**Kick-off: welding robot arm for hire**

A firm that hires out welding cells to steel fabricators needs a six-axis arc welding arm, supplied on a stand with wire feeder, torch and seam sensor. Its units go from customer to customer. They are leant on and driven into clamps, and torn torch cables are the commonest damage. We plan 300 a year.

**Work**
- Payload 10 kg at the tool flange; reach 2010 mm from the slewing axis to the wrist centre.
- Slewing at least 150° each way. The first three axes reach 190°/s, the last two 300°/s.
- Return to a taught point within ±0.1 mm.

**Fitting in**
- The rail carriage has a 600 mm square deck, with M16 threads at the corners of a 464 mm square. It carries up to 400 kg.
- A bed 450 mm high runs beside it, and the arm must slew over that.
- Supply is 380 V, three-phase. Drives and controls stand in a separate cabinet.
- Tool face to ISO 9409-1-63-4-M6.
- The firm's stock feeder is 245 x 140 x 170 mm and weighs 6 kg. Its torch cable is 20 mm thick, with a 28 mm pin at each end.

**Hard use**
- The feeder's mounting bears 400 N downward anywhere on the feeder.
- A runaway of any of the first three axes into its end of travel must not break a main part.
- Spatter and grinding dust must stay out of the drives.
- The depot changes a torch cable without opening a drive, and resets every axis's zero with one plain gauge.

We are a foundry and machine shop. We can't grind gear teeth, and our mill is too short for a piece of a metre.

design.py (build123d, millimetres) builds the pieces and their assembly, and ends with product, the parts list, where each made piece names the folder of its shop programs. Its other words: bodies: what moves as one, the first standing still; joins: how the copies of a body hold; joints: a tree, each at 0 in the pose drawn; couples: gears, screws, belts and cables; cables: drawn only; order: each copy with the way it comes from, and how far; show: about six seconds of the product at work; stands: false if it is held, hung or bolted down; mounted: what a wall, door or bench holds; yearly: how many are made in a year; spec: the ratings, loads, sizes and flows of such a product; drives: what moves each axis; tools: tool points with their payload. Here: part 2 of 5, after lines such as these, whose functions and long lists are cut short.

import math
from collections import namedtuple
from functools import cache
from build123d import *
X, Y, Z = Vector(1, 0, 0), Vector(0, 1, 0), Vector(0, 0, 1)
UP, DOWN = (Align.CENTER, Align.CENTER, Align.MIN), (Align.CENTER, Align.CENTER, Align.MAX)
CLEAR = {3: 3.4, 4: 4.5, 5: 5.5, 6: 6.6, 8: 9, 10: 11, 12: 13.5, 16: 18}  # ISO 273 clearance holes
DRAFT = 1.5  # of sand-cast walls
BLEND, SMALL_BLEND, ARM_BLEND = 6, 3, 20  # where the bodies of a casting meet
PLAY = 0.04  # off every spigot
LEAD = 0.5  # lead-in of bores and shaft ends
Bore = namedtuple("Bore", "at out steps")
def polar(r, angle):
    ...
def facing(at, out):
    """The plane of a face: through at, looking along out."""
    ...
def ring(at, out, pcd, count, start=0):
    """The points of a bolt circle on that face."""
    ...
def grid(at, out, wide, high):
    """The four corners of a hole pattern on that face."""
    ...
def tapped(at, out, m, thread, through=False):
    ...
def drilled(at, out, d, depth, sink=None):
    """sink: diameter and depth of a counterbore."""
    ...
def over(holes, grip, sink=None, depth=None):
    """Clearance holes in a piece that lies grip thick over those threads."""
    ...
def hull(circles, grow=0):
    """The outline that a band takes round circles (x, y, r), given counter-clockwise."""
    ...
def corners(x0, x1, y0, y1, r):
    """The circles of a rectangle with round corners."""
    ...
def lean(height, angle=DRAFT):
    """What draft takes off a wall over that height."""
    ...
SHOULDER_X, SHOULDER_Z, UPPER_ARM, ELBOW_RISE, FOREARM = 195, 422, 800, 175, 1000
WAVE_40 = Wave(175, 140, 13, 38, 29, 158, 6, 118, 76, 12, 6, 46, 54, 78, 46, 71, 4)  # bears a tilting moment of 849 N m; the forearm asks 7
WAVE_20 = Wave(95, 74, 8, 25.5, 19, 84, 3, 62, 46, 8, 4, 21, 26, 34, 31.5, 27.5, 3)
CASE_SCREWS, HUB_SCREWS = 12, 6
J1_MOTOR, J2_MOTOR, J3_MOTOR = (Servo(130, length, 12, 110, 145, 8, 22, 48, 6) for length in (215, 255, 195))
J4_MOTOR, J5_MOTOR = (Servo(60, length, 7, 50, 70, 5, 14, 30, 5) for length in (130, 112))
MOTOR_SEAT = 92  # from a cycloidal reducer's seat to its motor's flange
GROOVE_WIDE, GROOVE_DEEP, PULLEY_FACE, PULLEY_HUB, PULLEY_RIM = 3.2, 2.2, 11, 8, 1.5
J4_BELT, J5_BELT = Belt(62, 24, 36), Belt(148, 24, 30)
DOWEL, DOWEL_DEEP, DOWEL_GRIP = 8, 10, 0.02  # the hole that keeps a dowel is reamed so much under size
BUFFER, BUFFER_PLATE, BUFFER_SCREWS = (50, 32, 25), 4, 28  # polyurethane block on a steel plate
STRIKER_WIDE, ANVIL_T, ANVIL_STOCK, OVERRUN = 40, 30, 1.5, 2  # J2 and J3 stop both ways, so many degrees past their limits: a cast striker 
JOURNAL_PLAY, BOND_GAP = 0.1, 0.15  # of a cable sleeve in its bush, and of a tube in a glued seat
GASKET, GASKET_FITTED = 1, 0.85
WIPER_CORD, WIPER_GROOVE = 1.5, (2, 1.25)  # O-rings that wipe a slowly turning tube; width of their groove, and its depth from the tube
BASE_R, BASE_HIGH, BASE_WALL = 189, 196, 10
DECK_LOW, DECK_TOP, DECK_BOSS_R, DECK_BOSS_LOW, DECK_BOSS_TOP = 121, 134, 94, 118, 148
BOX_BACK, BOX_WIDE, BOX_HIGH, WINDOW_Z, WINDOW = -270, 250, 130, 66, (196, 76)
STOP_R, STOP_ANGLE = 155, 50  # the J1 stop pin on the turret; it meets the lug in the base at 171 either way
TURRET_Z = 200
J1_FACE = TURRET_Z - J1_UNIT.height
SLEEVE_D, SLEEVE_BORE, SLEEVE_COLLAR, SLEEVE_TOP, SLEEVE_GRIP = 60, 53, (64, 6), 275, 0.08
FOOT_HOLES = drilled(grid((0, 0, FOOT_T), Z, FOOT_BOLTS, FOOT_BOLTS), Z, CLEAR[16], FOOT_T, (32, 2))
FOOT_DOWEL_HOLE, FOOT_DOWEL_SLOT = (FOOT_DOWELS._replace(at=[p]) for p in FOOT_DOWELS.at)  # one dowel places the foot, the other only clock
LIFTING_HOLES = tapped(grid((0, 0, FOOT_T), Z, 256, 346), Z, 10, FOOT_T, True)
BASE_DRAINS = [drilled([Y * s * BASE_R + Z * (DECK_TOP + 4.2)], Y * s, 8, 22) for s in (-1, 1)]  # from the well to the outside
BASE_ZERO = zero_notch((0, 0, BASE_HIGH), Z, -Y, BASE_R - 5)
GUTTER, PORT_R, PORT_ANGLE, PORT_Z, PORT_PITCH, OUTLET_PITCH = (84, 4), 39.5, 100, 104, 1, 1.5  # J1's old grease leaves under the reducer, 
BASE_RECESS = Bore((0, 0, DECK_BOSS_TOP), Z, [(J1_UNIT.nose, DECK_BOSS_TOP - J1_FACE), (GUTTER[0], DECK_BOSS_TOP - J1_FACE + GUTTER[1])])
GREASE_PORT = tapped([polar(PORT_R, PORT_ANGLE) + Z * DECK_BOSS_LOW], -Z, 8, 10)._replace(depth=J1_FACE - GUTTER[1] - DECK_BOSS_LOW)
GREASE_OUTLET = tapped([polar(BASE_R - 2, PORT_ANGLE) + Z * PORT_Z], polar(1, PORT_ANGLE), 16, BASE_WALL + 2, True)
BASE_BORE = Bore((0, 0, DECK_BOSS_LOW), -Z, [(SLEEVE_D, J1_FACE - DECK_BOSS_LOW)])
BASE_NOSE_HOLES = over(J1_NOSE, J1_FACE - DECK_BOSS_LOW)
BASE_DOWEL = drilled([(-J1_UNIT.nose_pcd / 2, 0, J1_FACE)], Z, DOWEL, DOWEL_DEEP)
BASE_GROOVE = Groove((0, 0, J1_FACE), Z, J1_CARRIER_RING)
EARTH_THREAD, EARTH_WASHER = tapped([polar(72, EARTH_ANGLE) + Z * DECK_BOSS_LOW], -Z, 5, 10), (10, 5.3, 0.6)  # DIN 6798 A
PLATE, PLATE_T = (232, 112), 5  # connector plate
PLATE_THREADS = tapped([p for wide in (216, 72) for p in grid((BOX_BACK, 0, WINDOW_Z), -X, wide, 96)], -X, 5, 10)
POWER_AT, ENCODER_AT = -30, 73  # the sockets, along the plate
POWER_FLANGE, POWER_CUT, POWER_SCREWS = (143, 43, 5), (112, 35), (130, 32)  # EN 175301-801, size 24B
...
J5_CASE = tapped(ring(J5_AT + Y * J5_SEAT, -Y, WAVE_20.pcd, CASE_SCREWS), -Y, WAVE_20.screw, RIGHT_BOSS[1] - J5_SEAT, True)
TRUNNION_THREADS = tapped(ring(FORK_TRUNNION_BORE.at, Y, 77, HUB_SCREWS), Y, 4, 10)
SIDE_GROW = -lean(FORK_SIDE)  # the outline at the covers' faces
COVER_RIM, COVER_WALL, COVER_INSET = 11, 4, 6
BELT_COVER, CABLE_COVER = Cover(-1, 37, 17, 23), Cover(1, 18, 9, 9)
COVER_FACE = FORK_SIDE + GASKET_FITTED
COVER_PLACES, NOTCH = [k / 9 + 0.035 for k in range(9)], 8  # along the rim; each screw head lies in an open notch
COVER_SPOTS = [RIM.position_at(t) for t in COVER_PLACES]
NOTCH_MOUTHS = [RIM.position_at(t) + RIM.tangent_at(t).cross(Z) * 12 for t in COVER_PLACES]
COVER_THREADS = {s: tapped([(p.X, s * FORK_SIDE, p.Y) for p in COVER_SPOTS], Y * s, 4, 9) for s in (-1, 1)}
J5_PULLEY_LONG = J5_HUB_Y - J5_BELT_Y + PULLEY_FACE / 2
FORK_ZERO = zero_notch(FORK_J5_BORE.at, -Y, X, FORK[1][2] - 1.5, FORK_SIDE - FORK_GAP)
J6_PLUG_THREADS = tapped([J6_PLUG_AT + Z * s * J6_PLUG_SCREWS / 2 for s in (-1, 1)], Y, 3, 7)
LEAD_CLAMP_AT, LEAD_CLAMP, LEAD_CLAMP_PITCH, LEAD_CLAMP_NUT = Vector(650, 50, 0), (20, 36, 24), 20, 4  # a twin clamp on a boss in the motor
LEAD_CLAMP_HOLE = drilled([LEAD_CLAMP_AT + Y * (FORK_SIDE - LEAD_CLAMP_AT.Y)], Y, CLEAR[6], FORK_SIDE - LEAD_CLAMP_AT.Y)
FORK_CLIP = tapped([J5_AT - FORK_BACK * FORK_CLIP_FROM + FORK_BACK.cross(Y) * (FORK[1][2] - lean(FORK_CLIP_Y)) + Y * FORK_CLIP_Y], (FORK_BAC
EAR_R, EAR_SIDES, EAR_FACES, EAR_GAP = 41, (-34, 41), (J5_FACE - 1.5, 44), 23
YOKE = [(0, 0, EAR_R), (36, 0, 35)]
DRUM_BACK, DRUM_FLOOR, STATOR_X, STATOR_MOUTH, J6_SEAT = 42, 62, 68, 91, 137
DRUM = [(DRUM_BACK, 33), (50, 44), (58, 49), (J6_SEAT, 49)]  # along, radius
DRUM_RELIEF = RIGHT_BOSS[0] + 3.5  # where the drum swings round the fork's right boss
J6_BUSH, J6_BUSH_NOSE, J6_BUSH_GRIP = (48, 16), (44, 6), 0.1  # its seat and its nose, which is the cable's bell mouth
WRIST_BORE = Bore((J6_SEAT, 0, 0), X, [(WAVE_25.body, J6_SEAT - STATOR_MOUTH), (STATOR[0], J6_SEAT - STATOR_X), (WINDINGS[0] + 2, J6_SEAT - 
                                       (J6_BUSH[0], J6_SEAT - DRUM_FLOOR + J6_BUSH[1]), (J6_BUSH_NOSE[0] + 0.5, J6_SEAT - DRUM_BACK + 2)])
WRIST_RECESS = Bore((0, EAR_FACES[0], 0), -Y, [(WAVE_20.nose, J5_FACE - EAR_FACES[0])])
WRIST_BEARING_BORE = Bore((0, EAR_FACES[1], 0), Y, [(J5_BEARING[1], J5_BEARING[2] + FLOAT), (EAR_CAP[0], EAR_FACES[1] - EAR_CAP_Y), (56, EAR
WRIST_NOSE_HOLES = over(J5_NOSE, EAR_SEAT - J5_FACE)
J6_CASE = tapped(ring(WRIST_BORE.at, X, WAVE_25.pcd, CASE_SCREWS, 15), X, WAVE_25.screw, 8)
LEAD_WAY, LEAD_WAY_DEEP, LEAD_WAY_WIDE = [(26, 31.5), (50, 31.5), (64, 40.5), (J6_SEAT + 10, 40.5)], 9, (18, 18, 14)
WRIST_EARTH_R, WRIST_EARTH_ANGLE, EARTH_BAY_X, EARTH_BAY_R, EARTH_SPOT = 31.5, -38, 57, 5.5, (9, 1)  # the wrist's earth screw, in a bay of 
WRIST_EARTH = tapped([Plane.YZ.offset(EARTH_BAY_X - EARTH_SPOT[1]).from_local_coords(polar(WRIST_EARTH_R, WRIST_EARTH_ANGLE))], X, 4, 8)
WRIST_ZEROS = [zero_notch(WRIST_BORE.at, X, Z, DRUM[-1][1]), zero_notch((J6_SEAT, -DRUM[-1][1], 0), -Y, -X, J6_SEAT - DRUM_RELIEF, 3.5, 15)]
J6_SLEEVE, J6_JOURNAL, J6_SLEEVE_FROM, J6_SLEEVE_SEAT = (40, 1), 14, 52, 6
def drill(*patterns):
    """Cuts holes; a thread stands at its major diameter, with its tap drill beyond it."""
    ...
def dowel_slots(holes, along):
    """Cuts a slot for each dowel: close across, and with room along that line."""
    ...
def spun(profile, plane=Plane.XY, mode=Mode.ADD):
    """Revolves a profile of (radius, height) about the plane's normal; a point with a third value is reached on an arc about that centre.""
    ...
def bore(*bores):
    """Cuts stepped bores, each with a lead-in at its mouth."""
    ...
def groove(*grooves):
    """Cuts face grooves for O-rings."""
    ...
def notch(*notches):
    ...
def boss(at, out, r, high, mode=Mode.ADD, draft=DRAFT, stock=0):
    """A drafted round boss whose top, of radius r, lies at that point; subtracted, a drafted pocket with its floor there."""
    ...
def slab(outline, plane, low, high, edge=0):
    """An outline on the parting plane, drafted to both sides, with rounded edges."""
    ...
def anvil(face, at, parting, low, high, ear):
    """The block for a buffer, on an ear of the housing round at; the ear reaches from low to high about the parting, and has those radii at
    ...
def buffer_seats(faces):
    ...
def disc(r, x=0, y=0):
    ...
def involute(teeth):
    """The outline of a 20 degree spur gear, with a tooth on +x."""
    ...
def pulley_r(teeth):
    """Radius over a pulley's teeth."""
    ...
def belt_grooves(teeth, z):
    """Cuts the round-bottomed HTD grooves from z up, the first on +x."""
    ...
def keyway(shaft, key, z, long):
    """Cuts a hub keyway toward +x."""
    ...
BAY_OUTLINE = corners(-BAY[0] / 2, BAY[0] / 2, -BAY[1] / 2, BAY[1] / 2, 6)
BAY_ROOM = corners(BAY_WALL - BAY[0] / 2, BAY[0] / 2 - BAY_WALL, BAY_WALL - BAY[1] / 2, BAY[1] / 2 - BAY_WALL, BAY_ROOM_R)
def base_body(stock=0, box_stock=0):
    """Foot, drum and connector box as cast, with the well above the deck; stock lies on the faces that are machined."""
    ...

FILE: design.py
def base_room(stock=0, box_stock=0):
    """The cored room under the deck, with its way out through the connector box."""
    r = BASE_R - BASE_WALL
    with BuildPart() as room:
        spun([(0, -stock), (r, -stock), (r, 0), (r - 3, DECK_LOW - 5), (r - 8, DECK_LOW), (DECK_BOSS_R - 4, DECK_LOW), (DECK_BOSS_R - 12, DECK_BOSS_LOW),
              (DECK_BOSS_R - 12 - lean(stock, 10), DECK_BOSS_LOW - stock), (0, DECK_BOSS_LOW - stock)])
        extrude(Plane.YZ.offset(BOX_BACK + 16) * hull(corners(13 - BOX_WIDE / 2, BOX_WIDE / 2 - 13, 14, BOX_HIGH - 12, 10)), 140)
        extrude(Plane.YZ.offset(BOX_BACK - box_stock) * hull(corners(-WINDOW[0] / 2, WINDOW[0] / 2, WINDOW_Z - WINDOW[1] / 2, WINDOW_Z + WINDOW[1] / 2, 6)), 30)
        for p in FLOOR_THREADS.at:
            boss(p, -Z, *FLOOR_LUG, Mode.SUBTRACT)
    return room.part


def make_base():
    with BuildPart() as base:
        add(base_body())
        add(base_room(), mode=Mode.SUBTRACT)
        bore(BASE_RECESS, BASE_BORE)
        groove(BASE_GROOVE)
        drill(FOOT_HOLES, FOOT_DOWEL_HOLE, *BASE_DRAINS, LIFTING_HOLES, BASE_NOSE_HOLES, EARTH_THREAD, PLATE_THREADS, GREASE_OUTLET, FLOOR_THREADS)
        dowel_slots(BASE_DOWEL, X)
        dowel_slots(FOOT_DOWEL_SLOT, Y)
        drill(GREASE_PORT._replace(d=GREASE_PORT.d - PORT_PITCH, thread=0), GREASE_PORT._replace(depth=GREASE_PORT.thread))
        drill(BAY_THREADS, STANDOFF_THREADS, BATTERY_THREADS, BAY_HOLE)
        notch(BASE_ZERO)
    return base.part


def make_base_floor():
    with BuildPart() as floor:
        Cylinder(FLOOR_R, FLOOR_T, align=UP)
        with PolarLocations(FLOOR_PCD / 2, len(FLOOR_THREADS.at), 45):
            Hole(CLEAR[FLOOR_THREADS.d] / 2)
    return floor.part


PLATE_FACE = facing((BOX_BACK - GASKET_FITTED, 0, WINDOW_Z), -X)
PLATE_OUTLINE = corners(-PLATE[0] / 2, PLATE[0] / 2, -PLATE[1] / 2, PLATE[1] / 2, 6)
PLATE_HOLES = drilled([(p.Y, p.Z - WINDOW_Z, PLATE_T) for p in PLATE_THREADS.at], Z, CLEAR[5], PLATE_T)
SOCKET_HOLE = drilled([(ENCODER_AT, 0, PLATE_T)], Z, SOCKET_D + 0.5, PLATE_T)
SOCKET_THREADS = tapped(grid(SOCKET_HOLE.at[0], Z, SOCKET_SCREWS, SOCKET_SCREWS), Z, 3, PLATE_T, True)
POWER_THREADS = tapped(grid((POWER_AT, 0, PLATE_T), Z, *POWER_SCREWS), Z, 4, PLATE_T, True)
PLATE_EARTH = tapped([(POWER_AT + 30, -29, 0)], -Z, 5, PLATE_T, True)  # on a bare spot
STAY_THREADS = tapped([(POWER_AT + s * STAY_SCREWS[0] / 2, STAY_SCREWS[1], 0) for s in (-1, 1)], -Z, 4, PLATE_T, True)
STAY_HOLES, STAY_SHELF, STAY_LONG = over(STAY_THREADS, STAY_T), TRUNK_CLAMP[2] / 2, TRUNK_CLAMP_AT + TRUNK_CLAMP[1] / 2 + 2
TRUNK_CLAMP_THREADS = tapped([(POWER_AT + s * TRUNK_CLAMP_SCREWS / 2, STAY_SHELF, -TRUNK_CLAMP_AT) for s in (-1, 1)], -Y, 5, STAY_T, True)


def make_connector_plate():
    with BuildPart() as plate:
        with BuildSketch():
            add(hull(PLATE_OUTLINE))
            with Locations((POWER_AT, 0)):
                RectangleRounded(*POWER_CUT, 2, mode=Mode.SUBTRACT)
        extrude(amount=PLATE_T)
        drill(PLATE_HOLES, SOCKET_HOLE, SOCKET_THREADS, POWER_THREADS, PLATE_EARTH, STAY_THREADS)
    return plate.part


def make_trunk_bracket():
    """It lies in the connector plate's coordinates."""
    shelf, foot = STAY_SHELF + STAY_T / 2, -STAY_T / 2
    with BuildPart() as bracket:
        with BuildSketch(Plane.YZ.offset(POWER_AT)):
            with BuildLine():
                FilletPolyline((STAY_FOOT, foot), (shelf, foot), (shelf, -STAY_LONG), radius=STAY_R + STAY_T / 2)
            trace(line_width=STAY_T)
        extrude(amount=STAY_WIDE / 2, both=True)
        drill(STAY_HOLES, TRUNK_CLAMP_THREADS)
    return bracket.part


def gasket(outline, opening, spots, d):
    with BuildPart() as sheet:
        extrude(Face(outline.outer_wire(), [opening.outer_wire()]), GASKET, Z)
        drill(drilled([(x, y, GASKET) for x, y in spots], Z, d, GASKET))
    return sheet.part


def make_plate_gasket():
    return gasket(hull(PLATE_OUTLINE), hull(corners(-WINDOW[0] / 2, WINDOW[0] / 2, -WINDOW[1] / 2, WINDOW[1] / 2, 6)), [(p.X, p.Y) for p in PLATE_HOLES.at], CLEAR[5])


BAY_HOLES = drilled(grid((0, 0, BAY_HIGH), Z, *BAY_SCREWS), Z, CLEAR[4], BAY_HIGH, (7.5, 8))


def bay_cover_body(stock=0):
    """The battery cover as cast, standing on its rim."""
    with BuildPart() as body:
        extrude(Pos(0, 0, -stock) * hull(BAY_OUTLINE, lean(stock)), BAY_HIGH + stock, taper=DRAFT)
        fillet(body.faces().sort_by(Axis.Z)[-1].edges(), 1.5)
    return body.part


def bay_cover_room(stock=0):
    with BuildPart() as room:
        extrude(Pos(0, 0, -stock) * hull(BAY_ROOM, lean(stock)), BAY_HIGH - BAY_WALL + stock, taper=DRAFT)
        fillet(room.faces().sort_by(Axis.Z)[-1].edges(), 3)
    return room.part


def make_battery_cover():
    with BuildPart() as cover:
        add(bay_cover_body())
        add(bay_cover_room(), mode=Mode.SUBTRACT)
        drill(BAY_HOLES)
    return cover.part


def make_battery_gasket():
    return gasket(hull(BAY_OUTLINE), hull(BAY_ROOM), [(p.X, p.Y) for p in BAY_HOLES.at], CLEAR[4])


def make_battery_board():
    with BuildPart() as board:
        Box(*BOARD, BOARD_T, align=UP)
        with GridLocations(*BOARD_SCREWS, 2, 2):
            Hole(1.6)
    return board.part


SLEEVE_LONG, SLEEVE_SEAT = SLEEVE_TOP - DECK_BOSS_LOW, J1_FACE - DECK_BOSS_LOW
J1_SLEEVE_OUTSIDE = [(SLEEVE_COLLAR[0] / 2, -SLEEVE_COLLAR[1]), (SLEEVE_COLLAR[0] / 2, 0), ((SLEEVE_D + SLEEVE_GRIP) / 2, 0), ((SLEEVE_D + SLEEVE_GRIP) / 2, SLEEVE_SEAT - 2),
                     (SLEEVE_D / 2 - 0.05, SLEEVE_SEAT), (SLEEVE_D / 2 - 0.05, SLEEVE_LONG - 3), (SLEEVE_D / 2 - 1.2, SLEEVE_LONG)]  # collar, press seat, track of the lip seal


def make_j1_sleeve():
    with BuildPart() as sleeve:
        spun(J1_SLEEVE_OUTSIDE + [(SLEEVE_BORE / 2, SLEEVE_LONG), (SLEEVE_BORE / 2, -SLEEVE_COLLAR[1])])
    return sleeve.part


# ======== Turret
def turret_room(stock=0):
    """The cored underside of the disc: the gear chamber, and the pockets between the ribs."""
    low = TURRET_Z - stock
    with BuildPart() as room:
        spun([(DISC_HUB_R, low), (SKIRT_R, low), (SKIRT_R - 2, DISC_CEILING - 4), (SKIRT_R - 6, DISC_CEILING), (DISC_HUB_R + 6, DISC_CEILING), (DISC_HUB_R + 2, DISC_CEILING - 4)])
        for angle, wide in ((0, 40), (STOP_ANGLE, 54), (J1_MOTOR_ANGLE, 72), (195, 10), (280, 10)):
            extrude(Pos(0, 0, low) * Rot(0, 0, angle) * hull(corners(100, 200, -wide / 2, wide / 2, 2), -lean(stock)), 80, taper=-DRAFT, mode=Mode.SUBTRACT)
        boss((0, 0, DISC_CEILING), Z, CHAMBER_D / 2, DISC_CEILING - low)
    return room.part


def turret_disc(stock=0):
    """The disc with its pads, as cast."""
    low = TURRET_Z - stock
    with BuildPart() as part:
        boss((0, 0, DISC_TOP), Z, DISC_R - lean(DISC_TOP - TURRET_Z), DISC_TOP - low)
        fillet(part.edges().filter_by(GeomType.CIRCLE).sort_by(Axis.Z)[-1], DISC_EDGE)
        boss((0, 0, SEAL_BOSS_TOP), Z, SEAL_BOSS_R, 15, draft=15)
        boss(polar(STOP_R, STOP_ANGLE) + Z * STOP_TOP, Z, STOP_HEAD[0] / 2 + 2, 12, draft=5)
        half = J1_MOTOR.frame / 2
        pad = Pos(J1_MOTOR_AT.X, J1_MOTOR_AT.Y, DISC_CEILING) * Rot(0, 0, J1_MOTOR_ANGLE) * hull(corners(-half - 1, half - 1, -half - 1, half + 1, 20))
        extrude(pad, J1_MOTOR_Z + stock - DISC_CEILING, taper=DRAFT)
        for p in JUNCTION_THREADS.at:
            boss(p, Z, JUNCTION_FOOT_R, PAD + 4, draft=10, stock=stock)
    return part.part


def turret_tower(stock=0):
    """The J2 housing on its pedestal, with the gusset behind it, as cast."""
    right, left, side = J2_SEAT + PAD, J2_MOTOR_Y - PAD, Plane.XZ.offset(-RING_STEP)
    with BuildPart() as part:
        spun([(0, -J2_SEAT + stock), (RING_R - 2, -J2_SEAT + stock), (RING_R - 2, -J2_SEAT), (RING_R, -right), (RING_R + 1, -RING_STEP - 8), (RING_BACK_R + 4, -RING_STEP - 26), (RING_BACK_R, 5 - left),
              (RING_BACK_R - 5, -left), (88, -left), (86, -J2_MOTOR_Y), (86, -J2_MOTOR_Y - stock), (0, -J2_MOTOR_Y - stock)], facing(J2_AT, -Y))
        with BuildPart() as pedestal:
            add(slab(hull(corners(*PEDESTAL, TURRET_Z + 4, SHOULDER_Z - 30, 14)), side, RING_STEP - left + 6, RING_STEP - right - 1, 5))
            boss((0, 0, DISC_CEILING + 4), Z, SKIRT_R + 4, 80, Mode.SUBTRACT)
        add(slab(hull(GUSSET), Plane.XZ.offset(-right - 2 - GUSSET_T / 2), -GUSSET_T / 2, GUSSET_T / 2, 4))
        with Locations((0, 0, DISC_CEILING + 2)):
            Cylinder(SKIRT_R, 40, align=DOWN, mode=Mode.SUBTRACT)
        for face in J2_ANVILS:
            anvil(face, J2_AT, RING_STEP - 12, right - 0.5, RING_STEP - 6, (36, 46))
        boss(J2_AT + Y * (J2_MOTOR_Y - MOTOR_WALL), Y, RING_ROOM / 2 - 2, MOTOR_SEAT, Mode.SUBTRACT)
    return part.part


def turret_body(stock=0):
    with BuildPart() as body:
        add(turret_disc(stock))
        add(turret_tower(stock))
        fillet(body.edges(Select.NEW).filter_by(Plane.XY).sort_by(Axis.Y)[-1], BLEND)
    return body.part


def plug_threads(holes):
    return holes._replace(thread=PLUG_LONG + 2)


def plug_holes(*patterns):
    """Tapping holes for grease plugs, with the fine thread at their mouths."""
    for h in patterns:
        drill(h._replace(d=PLUG - PLUG_PITCH), h._replace(at=[p + h.out for p in h.at], depth=plug_threads(h).thread + 1))


def make_turret():
    with BuildPart() as turret:
        add(turret_body())
        add(turret_room(), mode=Mode.SUBTRACT)
        bore(TURRET_J1_BORE, TURRET_SEAL_BORE, TURRET_PINION_BORE, TURRET_J2_BORE, TURRET_MOTOR_BORE, STOP_BORE)
        buffer_seats(J2_ANVILS)
        drill(J1_CASE, J2_CASE, J1_MOTOR_THREADS, J2_MOTOR_THREADS, JUNCTION_THREADS, SADDLE_THREADS, STOP_THREAD, *J2_BUFFER_THREADS)
        plug_holes(J1_PLUGS, J2_PLUG)
        notch(*TURRET_ZEROS)
    return turret.part


STOP_LONG, STOP_NECK = STOP_TOP - TURRET_Z, STOP_NOSE[0] / 2  # the pin's shoulder lies on z = 0, level with the turret's underside
STOP_OUTSIDE = [(STOP_NECK - 1, -STOP_NOSE[1]), (STOP_NECK, 1 - STOP_NOSE[1]), (STOP_NECK, -STOP_ROOT), (STOP_NECK + STOP_ROOT, 0, (STOP_NECK + STOP_ROOT, -STOP_ROOT)), (STOP_BODY / 2 - 1, 0),
                (STOP_BODY / 2 - PLAY, 1), (STOP_BODY / 2 - PLAY, STOP_LONG), (STOP_HEAD[0] / 2, STOP_LONG), (STOP_HEAD[0] / 2, STOP_LONG + STOP_HEAD[1])]
STOP_GROOVE = 6, STOP_SCREW_Z - TURRET_Z  # for its set screw: half its width, and place


def make_stop_pin():
    with BuildPart() as pin:
        spun([(0, -STOP_NOSE[1]), *STOP_OUTSIDE, (0, STOP_OUTSIDE[-1][1])])
        with Locations((0, 0, STOP_GROOVE[1] - STOP_GROOVE[0])):
            add(make_ring(STOP_BODY, 2 * STOP_FLAT, 2 * STOP_GROOVE[0]), mode=Mode.SUBTRACT)
    return pin.part


GEAR_HOLES = over(GEAR_THREADS, GEAR_WIDE - GEAR_SEAT)
GEAR_SEAT_BORE = Bore((0, 0, 0), -Z, [(GEAR_SEAT_D, GEAR_SEAT), (GEAR_BORE, GEAR_WIDE)])

PINION_BORE = Bore((0, 0, PINION_LONG), Z, [(J1_MOTOR.shaft, PINION_LONG)])


def make_centre_gear():
    with BuildPart() as gear:
        extrude(involute(GEAR_TEETH), GEAR_WIDE, Z)
        bore(GEAR_SEAT_BORE)
        drill(GEAR_HOLES)
    return gear.part


def make_j1_pinion():
    with BuildPart() as pinion:
        extrude(involute(PINION_TEETH), PINION_WIDE, Z)
        Cylinder(PINION_HUB / 2, PINION_LONG, align=UP)
        bore(PINION_BORE)
        keyway(J1_MOTOR.shaft, J1_MOTOR.key, 0, PINION_LONG)
    return pinion.part


# ======== Upper arm
def shank_section(x, wide, thick):
    """A full, round-cornered section that leans in from the parting on both sides."""
    halves = []
    for s in (1, -1):
        turns = [math.radians(a) for a in (0, 1, 8, 30, 62, 84, 90, 96, 118, 150, 172, 179, 180)]
        rise = [abs(math.sin(t)) ** 0.4 if 0 < k < 12 else 0 for k, t in enumerate(turns)]
        run = [math.copysign(abs(math.cos(t)) ** 0.4, math.cos(t)) if k != 6 else 0 for k, t in enumerate(turns)]
        points = [Vector(x, ARM_MID + s * thick * r, (wide - lean(thick) * r) * u) for r, u in zip(rise, run)]
        ways = [Vector(0, s * w, -lean(1)) for w in (1, -1)]
        halves.append(Edge.make_spline(points, ways))
    return Face(Wire(halves))


def shank_at(x):
    """Half width and half thickness of the shank there."""
    (x0, w0, t0), (x1, w1, t1) = next(pair for pair in zip(SHANK, SHANK[1:]) if pair[1][0] >= x)
    return w0 + (w1 - w0) * (x - x0) / (x1 - x0), t0 + (t1 - t0) * (x - x0) / (x1 - x0)


def striker(s, deep):
    """A striker, from its tip so deep toward the arm."""
    outline = Pos(s.x, 0) * Rot(0, 0, s.angle) * hull(corners(s.r - BUFFER[0] / 2, s.r + BUFFER[0] / 2, -STRIKER_WIDE / 2, STRIKER_WIDE / 2, 4))
    return extrude(Plane.XZ.offset(-s.tip) * outline, deep, taper=-DRAFT, mode=Mode.PRIVATE)


def arm_body(stock=0):
    """Shank, bosses, strikers and the land for the harness cover, as cast."""
    with BuildPart() as body:
        loft([shank_section(*row) for row in SHANK])
        for end in ARM_ENDS:
            add(slab(disc(end.r, end.x), Plane.XZ.offset(-ARM_MID), ARM_MID - ARM_IN + PAD, ARM_MID - ARM_OUT, ARM_EDGE))
            fillet(body.edges(Select.NEW), ARM_BLEND)
            boss((end.x, ARM_IN, 0), Y, end.unit.nose / 2 + 12, 10, draft=15, stock=stock)
            boss((end.x, NOSE_Y - PLUG_WELL, 0), -Y, PLUG_WELL_R, 15, Mode.SUBTRACT, 8)
        extrude(Plane.XZ.offset(26 - ARM_MID) * hull(LAND, 1), ARM_MID - 26 - DUCT_Y + stock, taper=3)
        fillet(body.edges(Select.NEW), SMALL_BLEND)
        for s in STRIKERS:
            add(striker(s, s.tip - ARM_MID))
            fillet(body.edges(Select.NEW), SMALL_BLEND)
    return body.part


def arm_well(end):
    """The cored well for a carrier's screws, with the step for its cap."""
    with BuildPart() as well:
        boss((end.x, CAP_Y - SEAT_DEEP, 0), Y, end.recess / 2, 45, draft=3)
        boss((end.x, WELL_Y - SEAT_DEEP, 0), Y, end.well / 2 - lean(WELL_Y - CAP_Y, 3), WELL_Y - CAP_Y + 5, draft=3)
        boss((end.x, WELL_Y + PLUG_WELL, 0), Y, PLUG_WELL_R, 10, draft=8)
    return well.part


def arm_room():
    """The cored room in the shank, round a pillar under each striker, and its two windows under the harness cover."""
    stations = [SHANK_ROOM[0], *(row[0] for row in SHANK if SHANK_ROOM[0] + 30 < row[0] < SHANK_ROOM[1] - 30), SHANK_ROOM[1]]
    with BuildPart() as room:
        loft([shank_section(x, *(size - ARM_WALL for size in shank_at(x))) for x in stations])
        add([striker(s, s.tip - ARM_OUT) for s in STRIKERS], mode=Mode.SUBTRACT)
        for window in CORE_WINDOWS:
            extrude(Plane.XZ.offset(-ARM_MID + 5) * hull(window), 75)
    return room.part


def make_upper_arm():
    with BuildPart() as arm:
        add(arm_body())
        add([arm_room(), *map(arm_well, ARM_ENDS)], mode=Mode.SUBTRACT)
        bore(*ARM_RECESSES)
        groove(*ARM_GROOVES)
        for p, d in ARM_SEATS:
            boss(p, Y, d / 2, SEAT_DEEP + 1, Mode.SUBTRACT, 0)
        drill(*ARM_NOSE_HOLES, *CAP_THREADS, DUCT_THREADS, CLAMP_THREADS)
        dowel_slots(ARM_DOWELS, X)
        plug_holes(ARM_PLUGS)
        notch(*ARM_ZEROS)
    return arm.part


def cap(end):
    with BuildPart() as lid:
        Cylinder(end.recess / 2 - 2, CAP_T, align=UP)
        with PolarLocations((end.recess + end.well) / 4 - 0.5, 4, 45):
            Hole(CLEAR[4] / 2)
    return lid.part


def make_shoulder_cap():
    return cap(ARM_ENDS[0])


def make_elbow_cap():
    return cap(ARM_ENDS[1])


DUCT_R = 2  # inside radius of the cover's bends
DUCT_HOLES = drilled([(p.X - DUCT_X[0], p.Z - DUCT_Z, DUCT_T) for p in DUCT_THREADS.at], Z, CLEAR[5] + 0.5, DUCT_T)


def make_harness_cover():
    web, top, out = (DUCT_WIDE - DUCT_T) / 2, DUCT_HIGH - DUCT_T / 2, DUCT_WIDE / 2 + DUCT_FLANGE
    with BuildPart() as cover:
        with BuildSketch(Plane.YZ):
            with BuildLine():
                FilletPolyline((-out, DUCT_T / 2), (-web, DUCT_T / 2), (-web, top), (web, top), (web, DUCT_T / 2), (out, DUCT_T / 2), radius=DUCT_R + DUCT_T / 2)
            trace(line_width=DUCT_T)
        extrude(amount=DUCT_X[1] - DUCT_X[0], dir=X)
        drill(DUCT_HOLES)
    return cover.part


# ======== Elbow
def barrel_section(x, r, y, bulge, grow=0):
    return Plane.YZ.offset(x) * hull([(0, ELBOW_RISE, r), (y, ELBOW_RISE, bulge)], grow)


def elbow_body(stock=0):
    """The J4 barrel, the J3 lobe and the web between them, as cast."""
    with BuildPart() as body:
        add(slab(hull(WEB), Plane.XZ, -WEB_Y[1], -WEB_Y[0], 8))
        add(slab(disc(LOBE_R), Plane.XZ, PAD - J3_MOTOR_Y, -J3_SEAT + stock))
        fillet(body.edges(Select.NEW), BLEND)
        loft([barrel_section(*row) for row in BARREL])
        fillet(body.edges(Select.NEW), SMALL_BLEND)
        boss((0, J3_MOTOR_Y, 0), Y, 85, 8, draft=20, stock=stock)
        for face in J3_ANVILS:
            anvil(face, (0, 0, 0), 0, WEB_Y[0] - 1, 6, (20, 24))
        boss(HATCH_AT, Y, HATCH_R, 55, draft=3, stock=stock)
        boss(ELBOW_CLIP.at[0], -Y, ELBOW_CLIP_R, 24, draft=8, stock=stock)
        boss((0, J3_MOTOR_Y - MOTOR_WALL, 0), Y, LOBE_ROOM / 2 - 2, MOTOR_SEAT, Mode.SUBTRACT)
    return body.part


def elbow_room(stock=0):
    """The cored room for the J4 drive; it reaches down into the web."""
    first, last = ELBOW_BACK + BACK_WALL, J4_SEAT - FRONT_WALL
    with BuildPart() as room:
        loft([barrel_section(*row, -ELBOW_WALL) for row in [(first, 77, *BARREL[0][2:]), *BARREL[1:4], (last, 87, 42, 68)]])
        extrude(Plane.XZ.offset(-WEB_Y[1] + ELBOW_WALL + 1) * hull([(110, 38, 8), (160, 118, 16), (62, 118, 14), (70, 92, 8)]), 46)
        extrude(facing(HATCH_AT + Y * stock, -Y) * disc(HATCH_WINDOW / 2), 60 + stock)
        extrude(Plane.YZ.offset(ELBOW_BACK - stock) * hull(J4_WINDOW), BACK_WALL + stock + 2)
        extrude(Plane.YZ.offset(last - 2) * disc(WAVE_40.body / 2 - 3, 0, ELBOW_RISE), FRONT_WALL + 2 + stock)
    return room.part


def make_elbow_housing():
    with BuildPart() as elbow:
        add(elbow_body())
        add(elbow_room(), mode=Mode.SUBTRACT)
        bore(ELBOW_J3_BORE, ELBOW_MOTOR_BORE, ELBOW_J4_BORE, ELBOW_BEARING_BORE)
        buffer_seats(J3_ANVILS)
        drill(J3_CASE, J3_MOTOR_THREADS, J4_CASE, *J3_BUFFER_THREADS, J4_PLATE_THREADS, HOOD_THREADS, HOOD_DOWELS, HATCH_THREADS, ELBOW_CLIP)
        plug_holes(J3_PLUG)
        notch(*ELBOW_ZEROS)
    return elbow.part


HATCH_HOLES = drilled(ring((0, 0, HATCH_T), Z, HATCH_PCD, 4, 45), Z, CLEAR[4], HATCH_T)


def make_plug_hatch():
    with BuildPart() as lid:
        Cylinder(HATCH_R, HATCH_T, align=UP)
        drill(HATCH_HOLES, GLAND_THREAD)
    return lid.part


def make_hatch_gasket():
    return gasket(disc(HATCH_R), disc(HATCH_WINDOW / 2), [(p.X, p.Y) for p in HATCH_HOLES.at], CLEAR[4])


def lid_outline(inset, start):
    """The end of the elbow cover over the J4 motor, so far inside its edge and from start on."""
    with BuildSketch(mode=Mode.PRIVATE) as outline:
        add(hull(BACK, -inset))
        split(bisect_by=Plane.YZ.offset(start))
        fillet(outline.vertices().group_by(Axis.X)[0], 5)
    return outline.face()


LID_OUTLINE, LID_WINDOW = lid_outline(LID_RIM[0], LID_FROM), lid_outline(LID_RIM[1], LID_FROM + 7)
LID_HOLES = drilled([(p.Y, p.Z, LID_T) for p in LID_THREADS.at], Z, CLEAR[4], LID_T)


def make_belt_lid():
    with BuildPart() as lid:
        extrude(LID_OUTLINE, LID_T, Z)
        drill(LID_HOLES)
    return lid.part


def make_lid_gasket():
    return gasket(LID_OUTLINE, LID_WINDOW, [(p.X, p.Y) for p in LID_HOLES.at], CLEAR[4])


def hood_body(stock=0):
    with BuildPart() as body:
        extrude(-(Plane.YZ.offset(ELBOW_BACK + stock) * hull(BACK, lean(stock))), HOOD_DEEP + 2 * stock, taper=DRAFT)
    return body.part


def hood_room(stock=0):
    """The cored room for the belt, round the bosses for the feeder's bracket, with its window."""
    with BuildPart() as room:
        extrude(-(Plane.YZ.offset(ELBOW_BACK + stock) * hull(BACK, lean(stock) - HOOD_RIM)), HOOD_DEEP - HOOD_WALL + stock, taper=DRAFT)
        fillet(room.faces().sort_by(Axis.X)[0].edges(), 4)
        for p in BRACKET_THREADS.at:
            boss(p + X * 20, X, 7.5, 17, Mode.SUBTRACT, 4)
        extrude(Plane.YZ.offset(HOOD_BACK - stock) * LID_WINDOW, HOOD_WALL + stock + 6, X)
    return room.part


def make_elbow_cover():
    with BuildPart() as cover:
        add(hood_body())
        add(hood_room(), mode=Mode.SUBTRACT)
        extrude(Plane.YZ.offset(ELBOW_BACK) * Face(hull(BACK, 1).outer_wire(), [hull(BACK, -HOOD_REBATE).outer_wire()]), GASKET_FITTED, -X, mode=Mode.SUBTRACT)
        bore(HOOD_BORE)
        drill(HOOD_HOLES, HOOD_DOWEL_HOLE, BRACKET_THREADS, COLLAR_THREADS, LID_THREADS)
        dowel_slots(HOOD_DOWEL_SLOT, HOOD_DOWEL_LINE)
    return cover.part


def make_elbow_gasket():
    with BuildPart() as sheet:
        extrude(Face(hull(BACK).outer_wire(), [hull(BACK, -HOOD_REBATE).outer_wire()]), GASKET, Z)
    return sheet.part


def motor_plate(outline, slots):
    with BuildPart() as plate:
        with BuildSketch():
            add(hull(outline))
            Circle(J4_MOTOR.pilot / 2 + 0.15, mode=Mode.SUBTRACT)
            with Locations(*slots):
                SlotCenterToCenter(SLOT - 1, CLEAR[5], mode=Mode.SUBTRACT)
        extrude(amount=MOTOR_PLATE_T)
        drill(SMALL_MOTOR_THREADS)
    return plate.part


SMALL_MOTOR_THREADS = tapped(ring((0, 0, 0), -Z, J4_MOTOR.pcd, 4, 45), -Z, J4_MOTOR.screw, MOTOR_PLATE_T, True)


def make_j4_motor_plate():
    return motor_plate(J4_PLATE, J4_PLATE_SLOTS)


def make_j5_motor_plate():
    return motor_plate(J5_PLATE, J5_PLATE_SLOTS)


# The J4 shaft and the J5 pulley stand on z = 0 where they seat, and reach up away from their reducer.
J4_PULLEY_R, J5_PULLEY_R = pulley_r(J4_BELT.driven), pulley_r(J5_BELT.driven)
J4_SHOULDER, J4_TEETH_Z, J4_SEAT_R = J4_SHAFT_AT - ELBOW_BACK - J4_BEARING[2], J4_SHAFT_LONG - PULLEY_FACE, J4_BEARING[0] / 2 - 0.01
J4_SHAFT_OUTSIDE = [(J4_SHAFT_FLANGE[0] / 2, -PILOT), (J4_SHAFT_FLANGE[0] / 2, J4_SHAFT_FLANGE[1]), (J4_SHAFT_D / 2, J4_SHAFT_FLANGE[1]), (J4_SHAFT_D / 2, J4_SHOULDER),
                    (J4_SEAT_R, J4_SHOULDER), (J4_SEAT_R, J4_SHOULDER + J4_BEARING[2]), (J4_SEAT_R - LEAD, J4_SHOULDER + J4_BEARING[2] + 2), (J4_SEAT_R - LEAD, J4_TEETH_Z),
                    (J4_PULLEY_R, J4_TEETH_Z), (J4_PULLEY_R, J4_SHAFT_LONG)]
J4_SHAFT_RECESS = Bore((0, 0, -PILOT), -Z, [(WAVE_40.hub, PILOT)])
J4_HUB_THREADS = tapped(ring((0, 0, 0), Z, WAVE_40.hub_pcd, HUB_SCREWS), Z, WAVE_40.hub_screw, 6)
J4_SHAFT_HOLES = over(J4_HUB_THREADS, J4_SHAFT_FLANGE[1])


def make_j4_shaft():
    with BuildPart() as shaft:
        spun(J4_SHAFT_OUTSIDE + [(J4_SHAFT_BORE / 2, J4_SHAFT_LONG), (J4_SHAFT_BORE / 2, -PILOT)])
        belt_grooves(J4_BELT.driven, J4_TEETH_Z)
        bore(J4_SHAFT_RECESS)
        drill(J4_SHAFT_HOLES)
    return shaft.part


J5_PULLEY_OUTSIDE = [(J5_PULLEY_R + 3, -PILOT), (J5_PULLEY_R + 3, J5_PULLEY_LONG - PULLEY_FACE), (J5_PULLEY_R, J5_PULLEY_LONG - PULLEY_FACE), (J5_PULLEY_R, J5_PULLEY_LONG)]
J5_PULLEY_BORE = Bore((0, 0, -PILOT), -Z, [(WAVE_20.hub, PILOT), (18, J5_PULLEY_LONG + PILOT)])
SMALL_HUB_THREADS = tapped(ring((0, 0, 0), Z, WAVE_20.hub_pcd, HUB_SCREWS, 30), Z, WAVE_20.hub_screw, 5)
J5_PULLEY_HOLES = over(SMALL_HUB_THREADS, J5_PULLEY_LONG)


def make_j5_pulley():
    with BuildPart() as pulley:
        spun([(0, -PILOT), *J5_PULLEY_OUTSIDE, (0, J5_PULLEY_LONG)])
        belt_grooves(J5_BELT.driven, J5_PULLEY_LONG - PULLEY_FACE)
        bore(J5_PULLEY_BORE)
        drill(J5_PULLEY_HOLES)
    return pulley.part


# The collar stands on z = 0 where its flange seats; its spigot reaches down into the elbow cover.
COLLAR_SPIGOT, COLLAR_LONG, COLLAR_BACK = (HOOD_BORE.steps[0][0] - PLAY) / 2, 9, COLLAR_NECK[1]
COLLAR_OUTSIDE = [(COLLAR_SPIGOT - 1, -COLLAR_LONG), (COLLAR_SPIGOT, 1 - COLLAR_LONG), (COLLAR_SPIGOT, 0), (COLLAR[0] / 2, 0), (COLLAR[0] / 2, COLLAR[1] - LEAD), (COLLAR[0] / 2 - LEAD, COLLAR[1]),
                  (COLLAR_NECK[0] / 2, COLLAR[1]), (COLLAR_NECK[0] / 2, COLLAR_BACK)]
COLLAR_FREE, COLLAR_SEAT = J4_SLEEVE[0] / 2 + 0.5, (J4_SLEEVE[0] + JOURNAL_PLAY) / 2
COLLAR_REAR = [(COLLAR_MOUTH[0] / 2 + LEAD, COLLAR_BACK), (COLLAR_MOUTH[0] / 2, COLLAR_BACK - LEAD), (COLLAR_MOUTH[0] / 2, COLLAR_BACK - COLLAR_MOUTH[1]), (COLLAR_FREE, COLLAR_BACK - COLLAR_MOUTH[1]), (COLLAR_FREE, 1), (COLLAR_SEAT, 0)]
COLLAR_FRONT = [(COLLAR_FREE + LEAD, -COLLAR_LONG), (COLLAR_FREE, LEAD - COLLAR_LONG), (COLLAR_FREE, -COLLAR_LAND - 1), (COLLAR_SEAT, -COLLAR_LAND)]
COLLAR_HOLES = drilled(ring((0, 0, COLLAR[1]), Z, COLLAR_PCD, 3, 60), Z, CLEAR[4], COLLAR[1])
COLLAR_PIN_HOLE = drilled([(COLLAR[0] / 2, 0, COLLAR[1] / 2)], X, SLEEVE_PIN[0] - DOWEL_GRIP, SLEEVE_PIN[1])
SLEEVE_PIN_HOLE = drilled([(J4_SLEEVE[0] / 2, 0, J4_SLEEVE_ROOT - COLLAR[1] / 2)], X, SLEEVE_PIN[0] + 0.2, 2 * J4_SLEEVE[1])
J4_SLEEVE_LONG = J4_SLEEVE_END - HOOD_BACK + J4_SLEEVE_ROOT


def make_sleeve_collar():
    with BuildPart() as collar:
        spun(COLLAR_OUTSIDE + COLLAR_REAR + COLLAR_FRONT[::-1])
        drill(COLLAR_HOLES, COLLAR_PIN_HOLE)
    return collar.part


def tube(d, wall, long):
    with BuildPart() as part:
        Cylinder(d / 2, long, align=UP)
        Hole(d / 2 - wall)
    return part.part


def journal(d, long, journal_long):
    """The end of a cable sleeve that runs in its bush, from the tip inward."""
    r = (d - JOURNAL_PLAY) / 2
    return [(r - 0.3, long), (r, long - 1), (r, long - journal_long), (d / 2, long - journal_long - 2)]


def flare(d, wall, long):
    """The bore's eased edge at that end, from the tip inward."""
    return [(d / 2 - wall + wall / 3, long), (d / 2 - wall, long - 2 * wall)]


def sleeve(d, wall, long, journal_long):
    with BuildPart() as part:
        spun([*flare(d, wall, long)[::-1], *journal(d, long, journal_long), (d / 2, 0), (d / 2 - wall, 0)])
    return part.part


def make_j4_sleeve():
    with BuildPart() as part:
        add(sleeve(*J4_SLEEVE, J4_SLEEVE_LONG, J4_JOURNAL))
        drill(SLEEVE_PIN_HOLE)
    return part.part


LINER_STEP_TO = LINER_STEP_AT + LINER_DROP / math.tan(math.radians(LINER_BEND))
LINER_PATH = [(LINER_FROM, 0, -LINER_DROP), (LINER_STEP_AT, 0, -LINER_DROP), (LINER_STEP_TO, 0, 0), (LINER_TO, 0, 0)]  # x runs along J4
LINER_EASE = lean(LINER_LEAD, LINER_LEAD_ANGLE)
LINER_TIP = [(LINER[0] / 2, LINER_TO - LINER_LEAD), (LINER[0] / 2 - LINER_EASE, LINER_TO)]


def make_torch_liner():
    with BuildPart() as liner:
        with BuildLine():
            FilletPolyline(*LINER_PATH, radius=LINER_BEND_R)
        with BuildSketch(facing(LINER_PATH[0], X)):
            Circle(LINER[0] / 2)
            Circle(LINER[0] / 2 - LINER[1], mode=Mode.SUBTRACT)
        sweep()
        front = liner.faces().sort_by(Axis.X)[-1]
        chamfer(front.outer_wire().edges(), LINER_EASE, LINER_LEAD, reference=front)
    return liner.part


def wiper_groove(d, z):
    """Cuts the groove for the O-ring on a tube of that diameter."""
    with Locations((0, 0, z)):
        Cylinder(d / 2 + WIPER_GROOVE[1], WIPER_GROOVE[0], mode=Mode.SUBTRACT)


# The liner's bush lies behind z = 0, the root of the fork's gap. Its nose sits in the grommet there, which lets it follow the tube.
EXIT_WALL, EXIT_BORE, LINER_BUSH, LINER_BUSH_GRIP, LINER_BELL, LINER_WIPER_Z = 8, 38, (46, 22), 1, 3, -12
LINER_RUN, LINER_WAY, LINER_STOP, LINER_NOSE = LINER[0] / 2 + JOURNAL_PLAY, LINER[0] / 2 - LINER[1], LINER_TO - FORK_ROOT + 1, (EXIT_BORE + LINER_BUSH_GRIP) / 2
LINER_BUSH_OUTSIDE = [(LINER_BUSH[0] / 2, -LINER_BUSH[1]), (LINER_BUSH[0] / 2, -EXIT_WALL), (LINER_NOSE, -EXIT_WALL), (LINER_NOSE, -1 - LEAD), (LINER_NOSE - LEAD, -1)]
LINER_BUSH_FRONT = [(LINER_WAY + LINER_BELL, -1), (LINER_WAY, -1 - LINER_BELL, (LINER_WAY + LINER_BELL, -1 - LINER_BELL))]
LINER_BUSH_REAR = [(LINER_RUN + 4, -LINER_BUSH[1]), (LINER_RUN, 6 - LINER_BUSH[1]), (LINER_RUN, LINER_STOP), (LINER_WAY, LINER_STOP)]


def make_liner_bush():
    with BuildPart() as bush:
        spun(LINER_BUSH_OUTSIDE + LINER_BUSH_FRONT + LINER_BUSH_REAR[::-1])
        wiper_groove(LINER[0], LINER_WIPER_Z)
    return bush.part


SHELF_HOLES = over(FEEDER_THREADS, BRACKET_T + INSULATOR[1], depth=BRACKET_T)._replace(d=CLEAR[8])  # for the insulators' shanks
BRACKET_HOLES = over(BRACKET_THREADS, BRACKET_T)


def make_feeder_bracket():
    leg, shelf = HOOD_BACK - BRACKET_T / 2, SHELF_Z + BRACKET_T / 2
    with BuildPart() as bracket:
        with BuildSketch(Plane.XZ):
            with BuildLine():
                FilletPolyline((SHELF_END, shelf), (leg, shelf), (leg, BRACKET_TOP), radius=BRACKET_R + BRACKET_T / 2)
            trace(line_width=BRACKET_T)
        extrude(amount=BRACKET_WIDE / 2, both=True)
        extrude(Plane.YZ.offset(HOOD_BACK - BRACKET_T) * Face(Wire.make_polygon([(TONGUE_END, TONGUE_LOW), (0, TONGUE_LOW), (0, BRACKET_TOP), (TONGUE_END, BRACKET_TOP)])), BRACKET_T, X)
        across = bracket.edges().filter_by(Axis.X).filter_by(lambda edge: edge.center().Z > TONGUE_LOW - 1)
        fillet(bracket.edges().group_by(Axis.X)[0].filter_by(Axis.Z) + across, BRACKET_CORNER)
        drill(SHELF_HOLES, BRACKET_HOLES, drilled([HOOD_BORE.at], X, BRACKET_HOLE, BRACKET_T), COUPLING_THREADS)
    return bracket.part


# ======== Forearm
ALONG_X = facing((0, 0, 0), X)
HUB_OUTSIDE = [(HUB_R, HUB_FROM), (HUB_R, HUB_FROM + 9), (NECK_FLANGE / 2, HUB_TO - 7), (NECK_FLANGE / 2, HUB_TO), (NECK_SPIGOT_R, HUB_TO),
               (NECK_SPIGOT_R, HUB_TO + NECK_SPIGOT[1] - LEAD), (NECK_SPIGOT[0] / 2 - LEAD, HUB_TO + NECK_SPIGOT[1])]
HUB_BACK_BORE = Bore((HUB_FROM, 0, 0), -X, [(WAVE_40.nose, PILOT), (J4_BUSH[0], PILOT + HUB_WEB)])
HUB_FRONT_BORE = Bore((HUB_TO + NECK_SPIGOT[1], 0, 0), X, [(88, HUB_TO + NECK_SPIGOT[1] - HUB_FACE - HUB_WEB)])
HUB_HOLES = over(J4_NOSE, HUB_WEB)


def make_j4_hub():
    with BuildPart() as hub:
        spun([(0, HUB_FROM), *HUB_OUTSIDE, (0, HUB_OUTSIDE[-1][1])], ALONG_X)
        bore(HUB_BACK_BORE, HUB_FRONT_BORE)
        drill(HUB_HOLES, HUB_THREADS, HUB_DOWEL)
        notch(HUB_ZERO)
    return hub.part


NECK_BACK_BORE = Bore((HUB_TO, 0, 0), -X, [(NECK_SPIGOT[0], NECK_SPIGOT[1] + 1)])
NECK_HOLES = [over(threads, NECK_FLANGE_T) for threads in (HUB_THREADS, FORK_THREADS)]
NECK_DOWELS = [holes._replace(out=-holes.out, d=round(holes.d), depth=NECK_FLANGE_T) for holes in (HUB_DOWEL, FORK_DOWEL)]
NECK_FRONT = [(NECK_FLANGE / 2, NECK_TO), (NECK_SPIGOT_R, NECK_TO), (NECK_SPIGOT_R, NECK_TO + NECK_SPIGOT[1] - LEAD), (NECK_SPIGOT[0] / 2 - LEAD, NECK_TO + NECK_SPIGOT[1])]

NECK_FACES, NECK_ROOT, NECK_LAND = (HUB_TO + NECK_FLANGE_T, NECK_TO - NECK_FLANGE_T), 55.5, 5  # where the screws' heads lie
NECK_WAIST = [(NECK_ROOT, NECK_FACES[0]), (NECK_ROOT, NECK_FACES[0] + NECK_LAND), (NECK_R[0], NECK_FACES[0] + 14), (NECK_R[1], NECK_FACES[1] - 40), (NECK_R[1] + 1.5, NECK_FACES[1] - 20),
              (NECK_ROOT, NECK_FACES[1] - NECK_LAND), (NECK_ROOT, NECK_FACES[1])]


def make_neck():
    with BuildPart() as neck:
        spun([(NECK_BORE[0] / 2, HUB_TO), (NECK_FLANGE / 2, HUB_TO), (NECK_FLANGE / 2, NECK_FACES[0]), *NECK_WAIST,
              (NECK_FLANGE / 2, NECK_FACES[1]), *NECK_FRONT, (NECK_BORE[1] / 2, NECK_FRONT[-1][1])], ALONG_X)
        bore(NECK_BACK_BORE)
        drill(*NECK_HOLES, *NECK_DOWELS)
    return neck.part


def throat_section(x, side, low, high, r):
    """Between the round collar and the flat sides; it leans in from the parting."""
    top = lean(side, 3)
    return Plane.YZ.offset(x) * hull([(side - r, low + r + top, r), (side - r, high - r - top, r), (0, high - r, r), (r - side, high - r - top, r), (r - side, low + r + top, r), (0, low + r, r)])


def fork_body(stock=0, end_stock=0):
    """Collar, throat and the block of both cheeks, as cast."""
    collar = NECK_TO + FORK_COLLAR
    with BuildPart() as body:
        spun([(0, NECK_TO - end_stock), (NECK_FLANGE / 2, NECK_TO - end_stock), (NECK_FLANGE / 2, collar - 3), (NECK_FLANGE / 2 - 4, collar + 2), (0, collar + 2)], ALONG_X)
        loft([throat_section(*row) for row in ((collar - 2, 60, -60, 60, 52), (collar + 30, 63, -52, 72, 44), (collar + 62, 67, -46, 88, 32), (collar + 95, 69, -43, 98, 22))])
        fillet(body.edges(Select.NEW), SMALL_BLEND)
        add(slab(hull(FORK), Plane.XZ, -FORK_SIDE - stock, FORK_SIDE + stock))
        fillet(body.edges(Select.NEW), BLEND)
        for s in (-1, 1):
            with BuildPart(mode=Mode.SUBTRACT) as pocket:
                mouth = Plane.XZ.offset(-s * (FORK_SIDE + 4)) * hull(CHEEK_POCKET)
                extrude(mouth if s > 0 else -mouth, CHEEK_POCKET_DEEP + 4, taper=4)
                fillet(pocket.faces().sort_by(Axis((0, 0, 0), Y * s))[0].edges(), 4)
    return body.part


def fork_gap(reach=0):
    """The cored gap between the cheeks, round their two bosses."""
    with BuildPart() as gap:
        extrude(Pos(0, 0, -75 - reach) * hull(corners(FORK_ROOT, FOREARM + 90 + reach, -FORK_GAP, FORK_GAP, 22)), 180 + 2 * reach)
        for r, y in (RIGHT_BOSS, LEFT_BOSS):
            boss(J5_AT + Y * y, Y * -math.copysign(1, y), r, 20, Mode.SUBTRACT, 8)
    return gap.part


def fork_room(stock=0):
    """The cored room for the J5 motor, with its four openings."""
    with BuildPart() as room:
        extrude(Plane.XZ * hull(FORK_ROOM), FORK_ROOM_SIDE, both=True)
        fillet(room.faces().filter_by(Plane.XZ).edges(), 8)
        boss(LEAD_CLAMP_AT, -Y, LEAD_CLAMP[1] / 2 - 2, FORK_ROOM_SIDE - LEAD_CLAMP_AT.Y + 2, Mode.SUBTRACT, 10)
        extrude(Plane.YZ.offset(NECK_TO - stock) * disc(FORK_TUNNEL / 2), 110 + stock)
        extrude(Plane.YZ.offset(FORK_ROOT - 20) * disc(FORK_EXIT / 2), 21)
        extrude(J5_MOTOR_PLANE * Pos(0, 0, stock) * hull(J5_WINDOW), 25 + stock, Y)
        extrude(J5_MOTOR_PLANE * Pos(*FORK_WINDOW_AT, -2 * FORK_SIDE - stock) * disc(FORK_WINDOW / 2), 25 + stock, -Y)
    return room.part


def make_fork():
    with BuildPart() as fork:
        add(fork_body())
        add([fork_gap(), fork_room()], mode=Mode.SUBTRACT)
        bore(FORK_BORE, FORK_J5_BORE, FORK_TRUNNION_BORE)
        drill(FORK_THREADS, FORK_DOWEL, J5_CASE, TRUNNION_THREADS, J5_PLATE_THREADS, J6_PLUG_THREADS, LEAD_CLAMP_HOLE, FORK_CLIP, *COVER_THREADS.values())
        notch(FORK_ZERO)
    return fork.part


def cover_body(cover, stock=0, room=False):
    """A side cover as cast: the fork's outline carried on outward, with a full round edge; or the cored room in it."""
    grow, deep, edge = (SIDE_GROW - COVER_RIM, cover.deep - COVER_WALL, max(cover.edge - COVER_RIM + 2, 4)) if room else (SIDE_GROW, cover.deep, cover.edge)
    face = Plane.XZ.offset(-cover.side * (COVER_FACE - stock)) * hull(FORK, grow + lean(stock, 2))
    with BuildPart() as body:
        extrude(face if cover.side < 0 else -face, deep + stock, taper=2)
        fillet(body.faces().sort_by(Axis((0, 0, 0), Y * cover.side))[-1].edges(), edge)
    return body.part


def cover_holes(cover):
    return over(COVER_THREADS[cover.side], GASKET_FITTED + cover.grip, depth=cover.grip)


def side_cover(cover):
    with BuildPart() as part:
        add(cover_body(cover))
        add(cover_body(cover, room=True), mode=Mode.SUBTRACT)
        floor = Plane.XZ.offset(-cover.side * (COVER_FACE + cover.grip))
        extrude([floor * hull([(p.X, p.Y, NOTCH / 2) for p in ends]) for ends in zip(COVER_SPOTS, NOTCH_MOUTHS)], cover.deep, Y * cover.side, mode=Mode.SUBTRACT)
        drill(cover_holes(cover))
    return part.part


def make_belt_cover():
    return side_cover(BELT_COVER)


def make_cable_cover():
    return side_cover(CABLE_COVER)


def make_side_gasket():
    return gasket(hull(FORK, SIDE_GROW), hull(FORK, SIDE_GROW - COVER_RIM), [(p.X, p.Y) for p in COVER_SPOTS], CLEAR[4])


# The trunnion stands on z = 0 where its flange seats, and reaches down through the left cheek.
TRUNNION_SHOULDER = EAR_FACES[1] - FORK_SIDE
TRUNNION_END, TRUNNION_R, TRUNNION_BELL = TRUNNION_SHOULDER - J5_BEARING[2], (TRUNNION_D - TRUNNION_FLOAT) / 2, (10, 4)
TRUNNION_OUTSIDE = [(J5_BEARING[0] / 2 - LEAD, TRUNNION_END), (J5_BEARING[0] / 2 - 0.01, TRUNNION_END + LEAD), (J5_BEARING[0] / 2 - 0.01, TRUNNION_SHOULDER), (27, TRUNNION_SHOULDER), (27, TRUNNION_SHOULDER + 3),
                    (TRUNNION_R - LEAD, TRUNNION_SHOULDER + 3), (TRUNNION_R, TRUNNION_SHOULDER + 3 + LEAD), (TRUNNION_R, 0), (TRUNNION_FLANGE[0] / 2, 0), (TRUNNION_FLANGE[0] / 2, TRUNNION_FLANGE[1])]
TRUNNION_MOUTHS = [(TRUNNION_BORE / 2 + r, z - side * r) for r, z, side in zip(TRUNNION_BELL, (TRUNNION_FLANGE[1], TRUNNION_END), (1, -1))]  # centres of the two bell mouths
TRUNNION_INSIDE = [(TRUNNION_MOUTHS[0][0], TRUNNION_FLANGE[1]), (TRUNNION_BORE / 2, TRUNNION_MOUTHS[0][1], TRUNNION_MOUTHS[0]),
                   (TRUNNION_BORE / 2, TRUNNION_MOUTHS[1][1]), (TRUNNION_MOUTHS[1][0], TRUNNION_END, TRUNNION_MOUTHS[1])]
TRUNNION_HOLES = drilled([(p.X - FOREARM, p.Z, TRUNNION_FLANGE[1]) for p in TRUNNION_THREADS.at], Z, CLEAR[4], TRUNNION_FLANGE[1])


def make_trunnion():
    with BuildPart() as trunnion:
        spun(TRUNNION_OUTSIDE + TRUNNION_INSIDE)
        drill(TRUNNION_HOLES)
    return trunnion.part


# ======== Wrist
def wrist_body(stock=0):
    """The yoke with its two ears, and the J6 drum, as cast."""
    with BuildPart() as body:
        spun([(0, DRUM_BACK), *((r, x) for x, r in DRUM[:-1]), (DRUM[-1][1], J6_SEAT + stock), (0, J6_SEAT + stock)], ALONG_X)
        fillet(body.edges().filter_by(GeomType.CIRCLE).filter_by_position(Axis.X, DRUM_BACK + 1, J6_SEAT - 1), 10)
        boss((0, EAR_SIDES[0], 0), Y, DRUM_RELIEF, 20, Mode.SUBTRACT)
        add(slab(hull(YOKE), Plane.XZ, -EAR_SIDES[1], -EAR_SIDES[0], 3))
        for y in EAR_FACES:
            out = Y * math.copysign(1, y)
            boss(Y * y, out, EAR_R - 4.5, 4, draft=5, stock=stock)
    return body.part


def lead_way():
    """The cored way for the leads of J6, with the bay for the earth screw."""
    screw, mouth = polar(WRIST_EARTH_R, WRIST_EARTH_ANGLE), polar(WRIST_EARTH_R + 2.5, WRIST_EARTH_ANGLE / 4)
    with BuildPart() as way:
        for a, b, wide in zip(LEAD_WAY, LEAD_WAY[1:], LEAD_WAY_WIDE):
            extrude(hull([(*p, LEAD_WAY_DEEP / 2) for p in (a, b)]), wide / 2, Z, both=True)
        extrude(Plane.YZ.offset(EARTH_BAY_X) * hull([(p.X, p.Y, EARTH_BAY_R) for p in (screw, mouth)]), STATOR_X - 2 - EARTH_BAY_X, X)
    return way.part


def wrist_gap(reach=0):
    """The way between the ears for the torch cable."""
    with BuildPart() as gap:
        extrude(Pos(0, 0, -60 - reach) * hull(corners(-60 - reach, DRUM_BACK, -EAR_GAP, EAR_GAP, 4)), 120 + 2 * reach)
    return gap.part


def make_wrist_body():
    with BuildPart() as wrist:
        add(wrist_body())
        add([wrist_gap(), lead_way()], mode=Mode.SUBTRACT)
        bore(WRIST_BORE, WRIST_RECESS, WRIST_BEARING_BORE)
        drill(WRIST_NOSE_HOLES, J6_CASE, WRIST_EARTH._replace(sink=(EARTH_SPOT[0], 0)))
        notch(*WRIST_ZEROS)
    return wrist.part


# The J6 bush stands on z = 0 at the drum's floor, and reaches up to its bell mouth.
J6_BUSH_LONG, J6_BUSH_R, J6_BUSH_WAY, J6_BUSH_BELL = J6_BUSH[1] + J6_BUSH_NOSE[1], (J6_BUSH[0] + J6_BUSH_GRIP) / 2, J6_SLEEVE[0] / 2 - J6_SLEEVE[1] - 0.5, 17
J6_BUSH_STEP, J6_BUSH_RUN = DRUM_FLOOR - J6_SLEEVE_FROM + 1, J6_SLEEVE[0] / 2 + JOURNAL_PLAY
J6_WIPER_Z = 4
J6_BUSH_OUTSIDE = [(J6_BUSH_R, 0), (J6_BUSH_R, J6_BUSH[1] - 1), (J6_BUSH_R - LEAD, J6_BUSH[1]), (J6_BUSH_NOSE[0] / 2, J6_BUSH[1]), (J6_BUSH_NOSE[0] / 2, J6_BUSH_LONG)]
J6_BELL_CENTRE = (J6_BUSH_WAY + J6_BUSH_BELL, J6_BUSH_LONG - 8)
J6_BUSH_INSIDE = [(J6_BUSH_WAY + 2, J6_BUSH_LONG), (J6_BUSH_WAY, J6_BELL_CENTRE[1], J6_BELL_CENTRE), (J6_BUSH_WAY, J6_BUSH_STEP), (J6_BUSH_RUN, J6_BUSH_STEP), (J6_BUSH_RUN, LEAD), (J6_BUSH_RUN + LEAD, 0)]
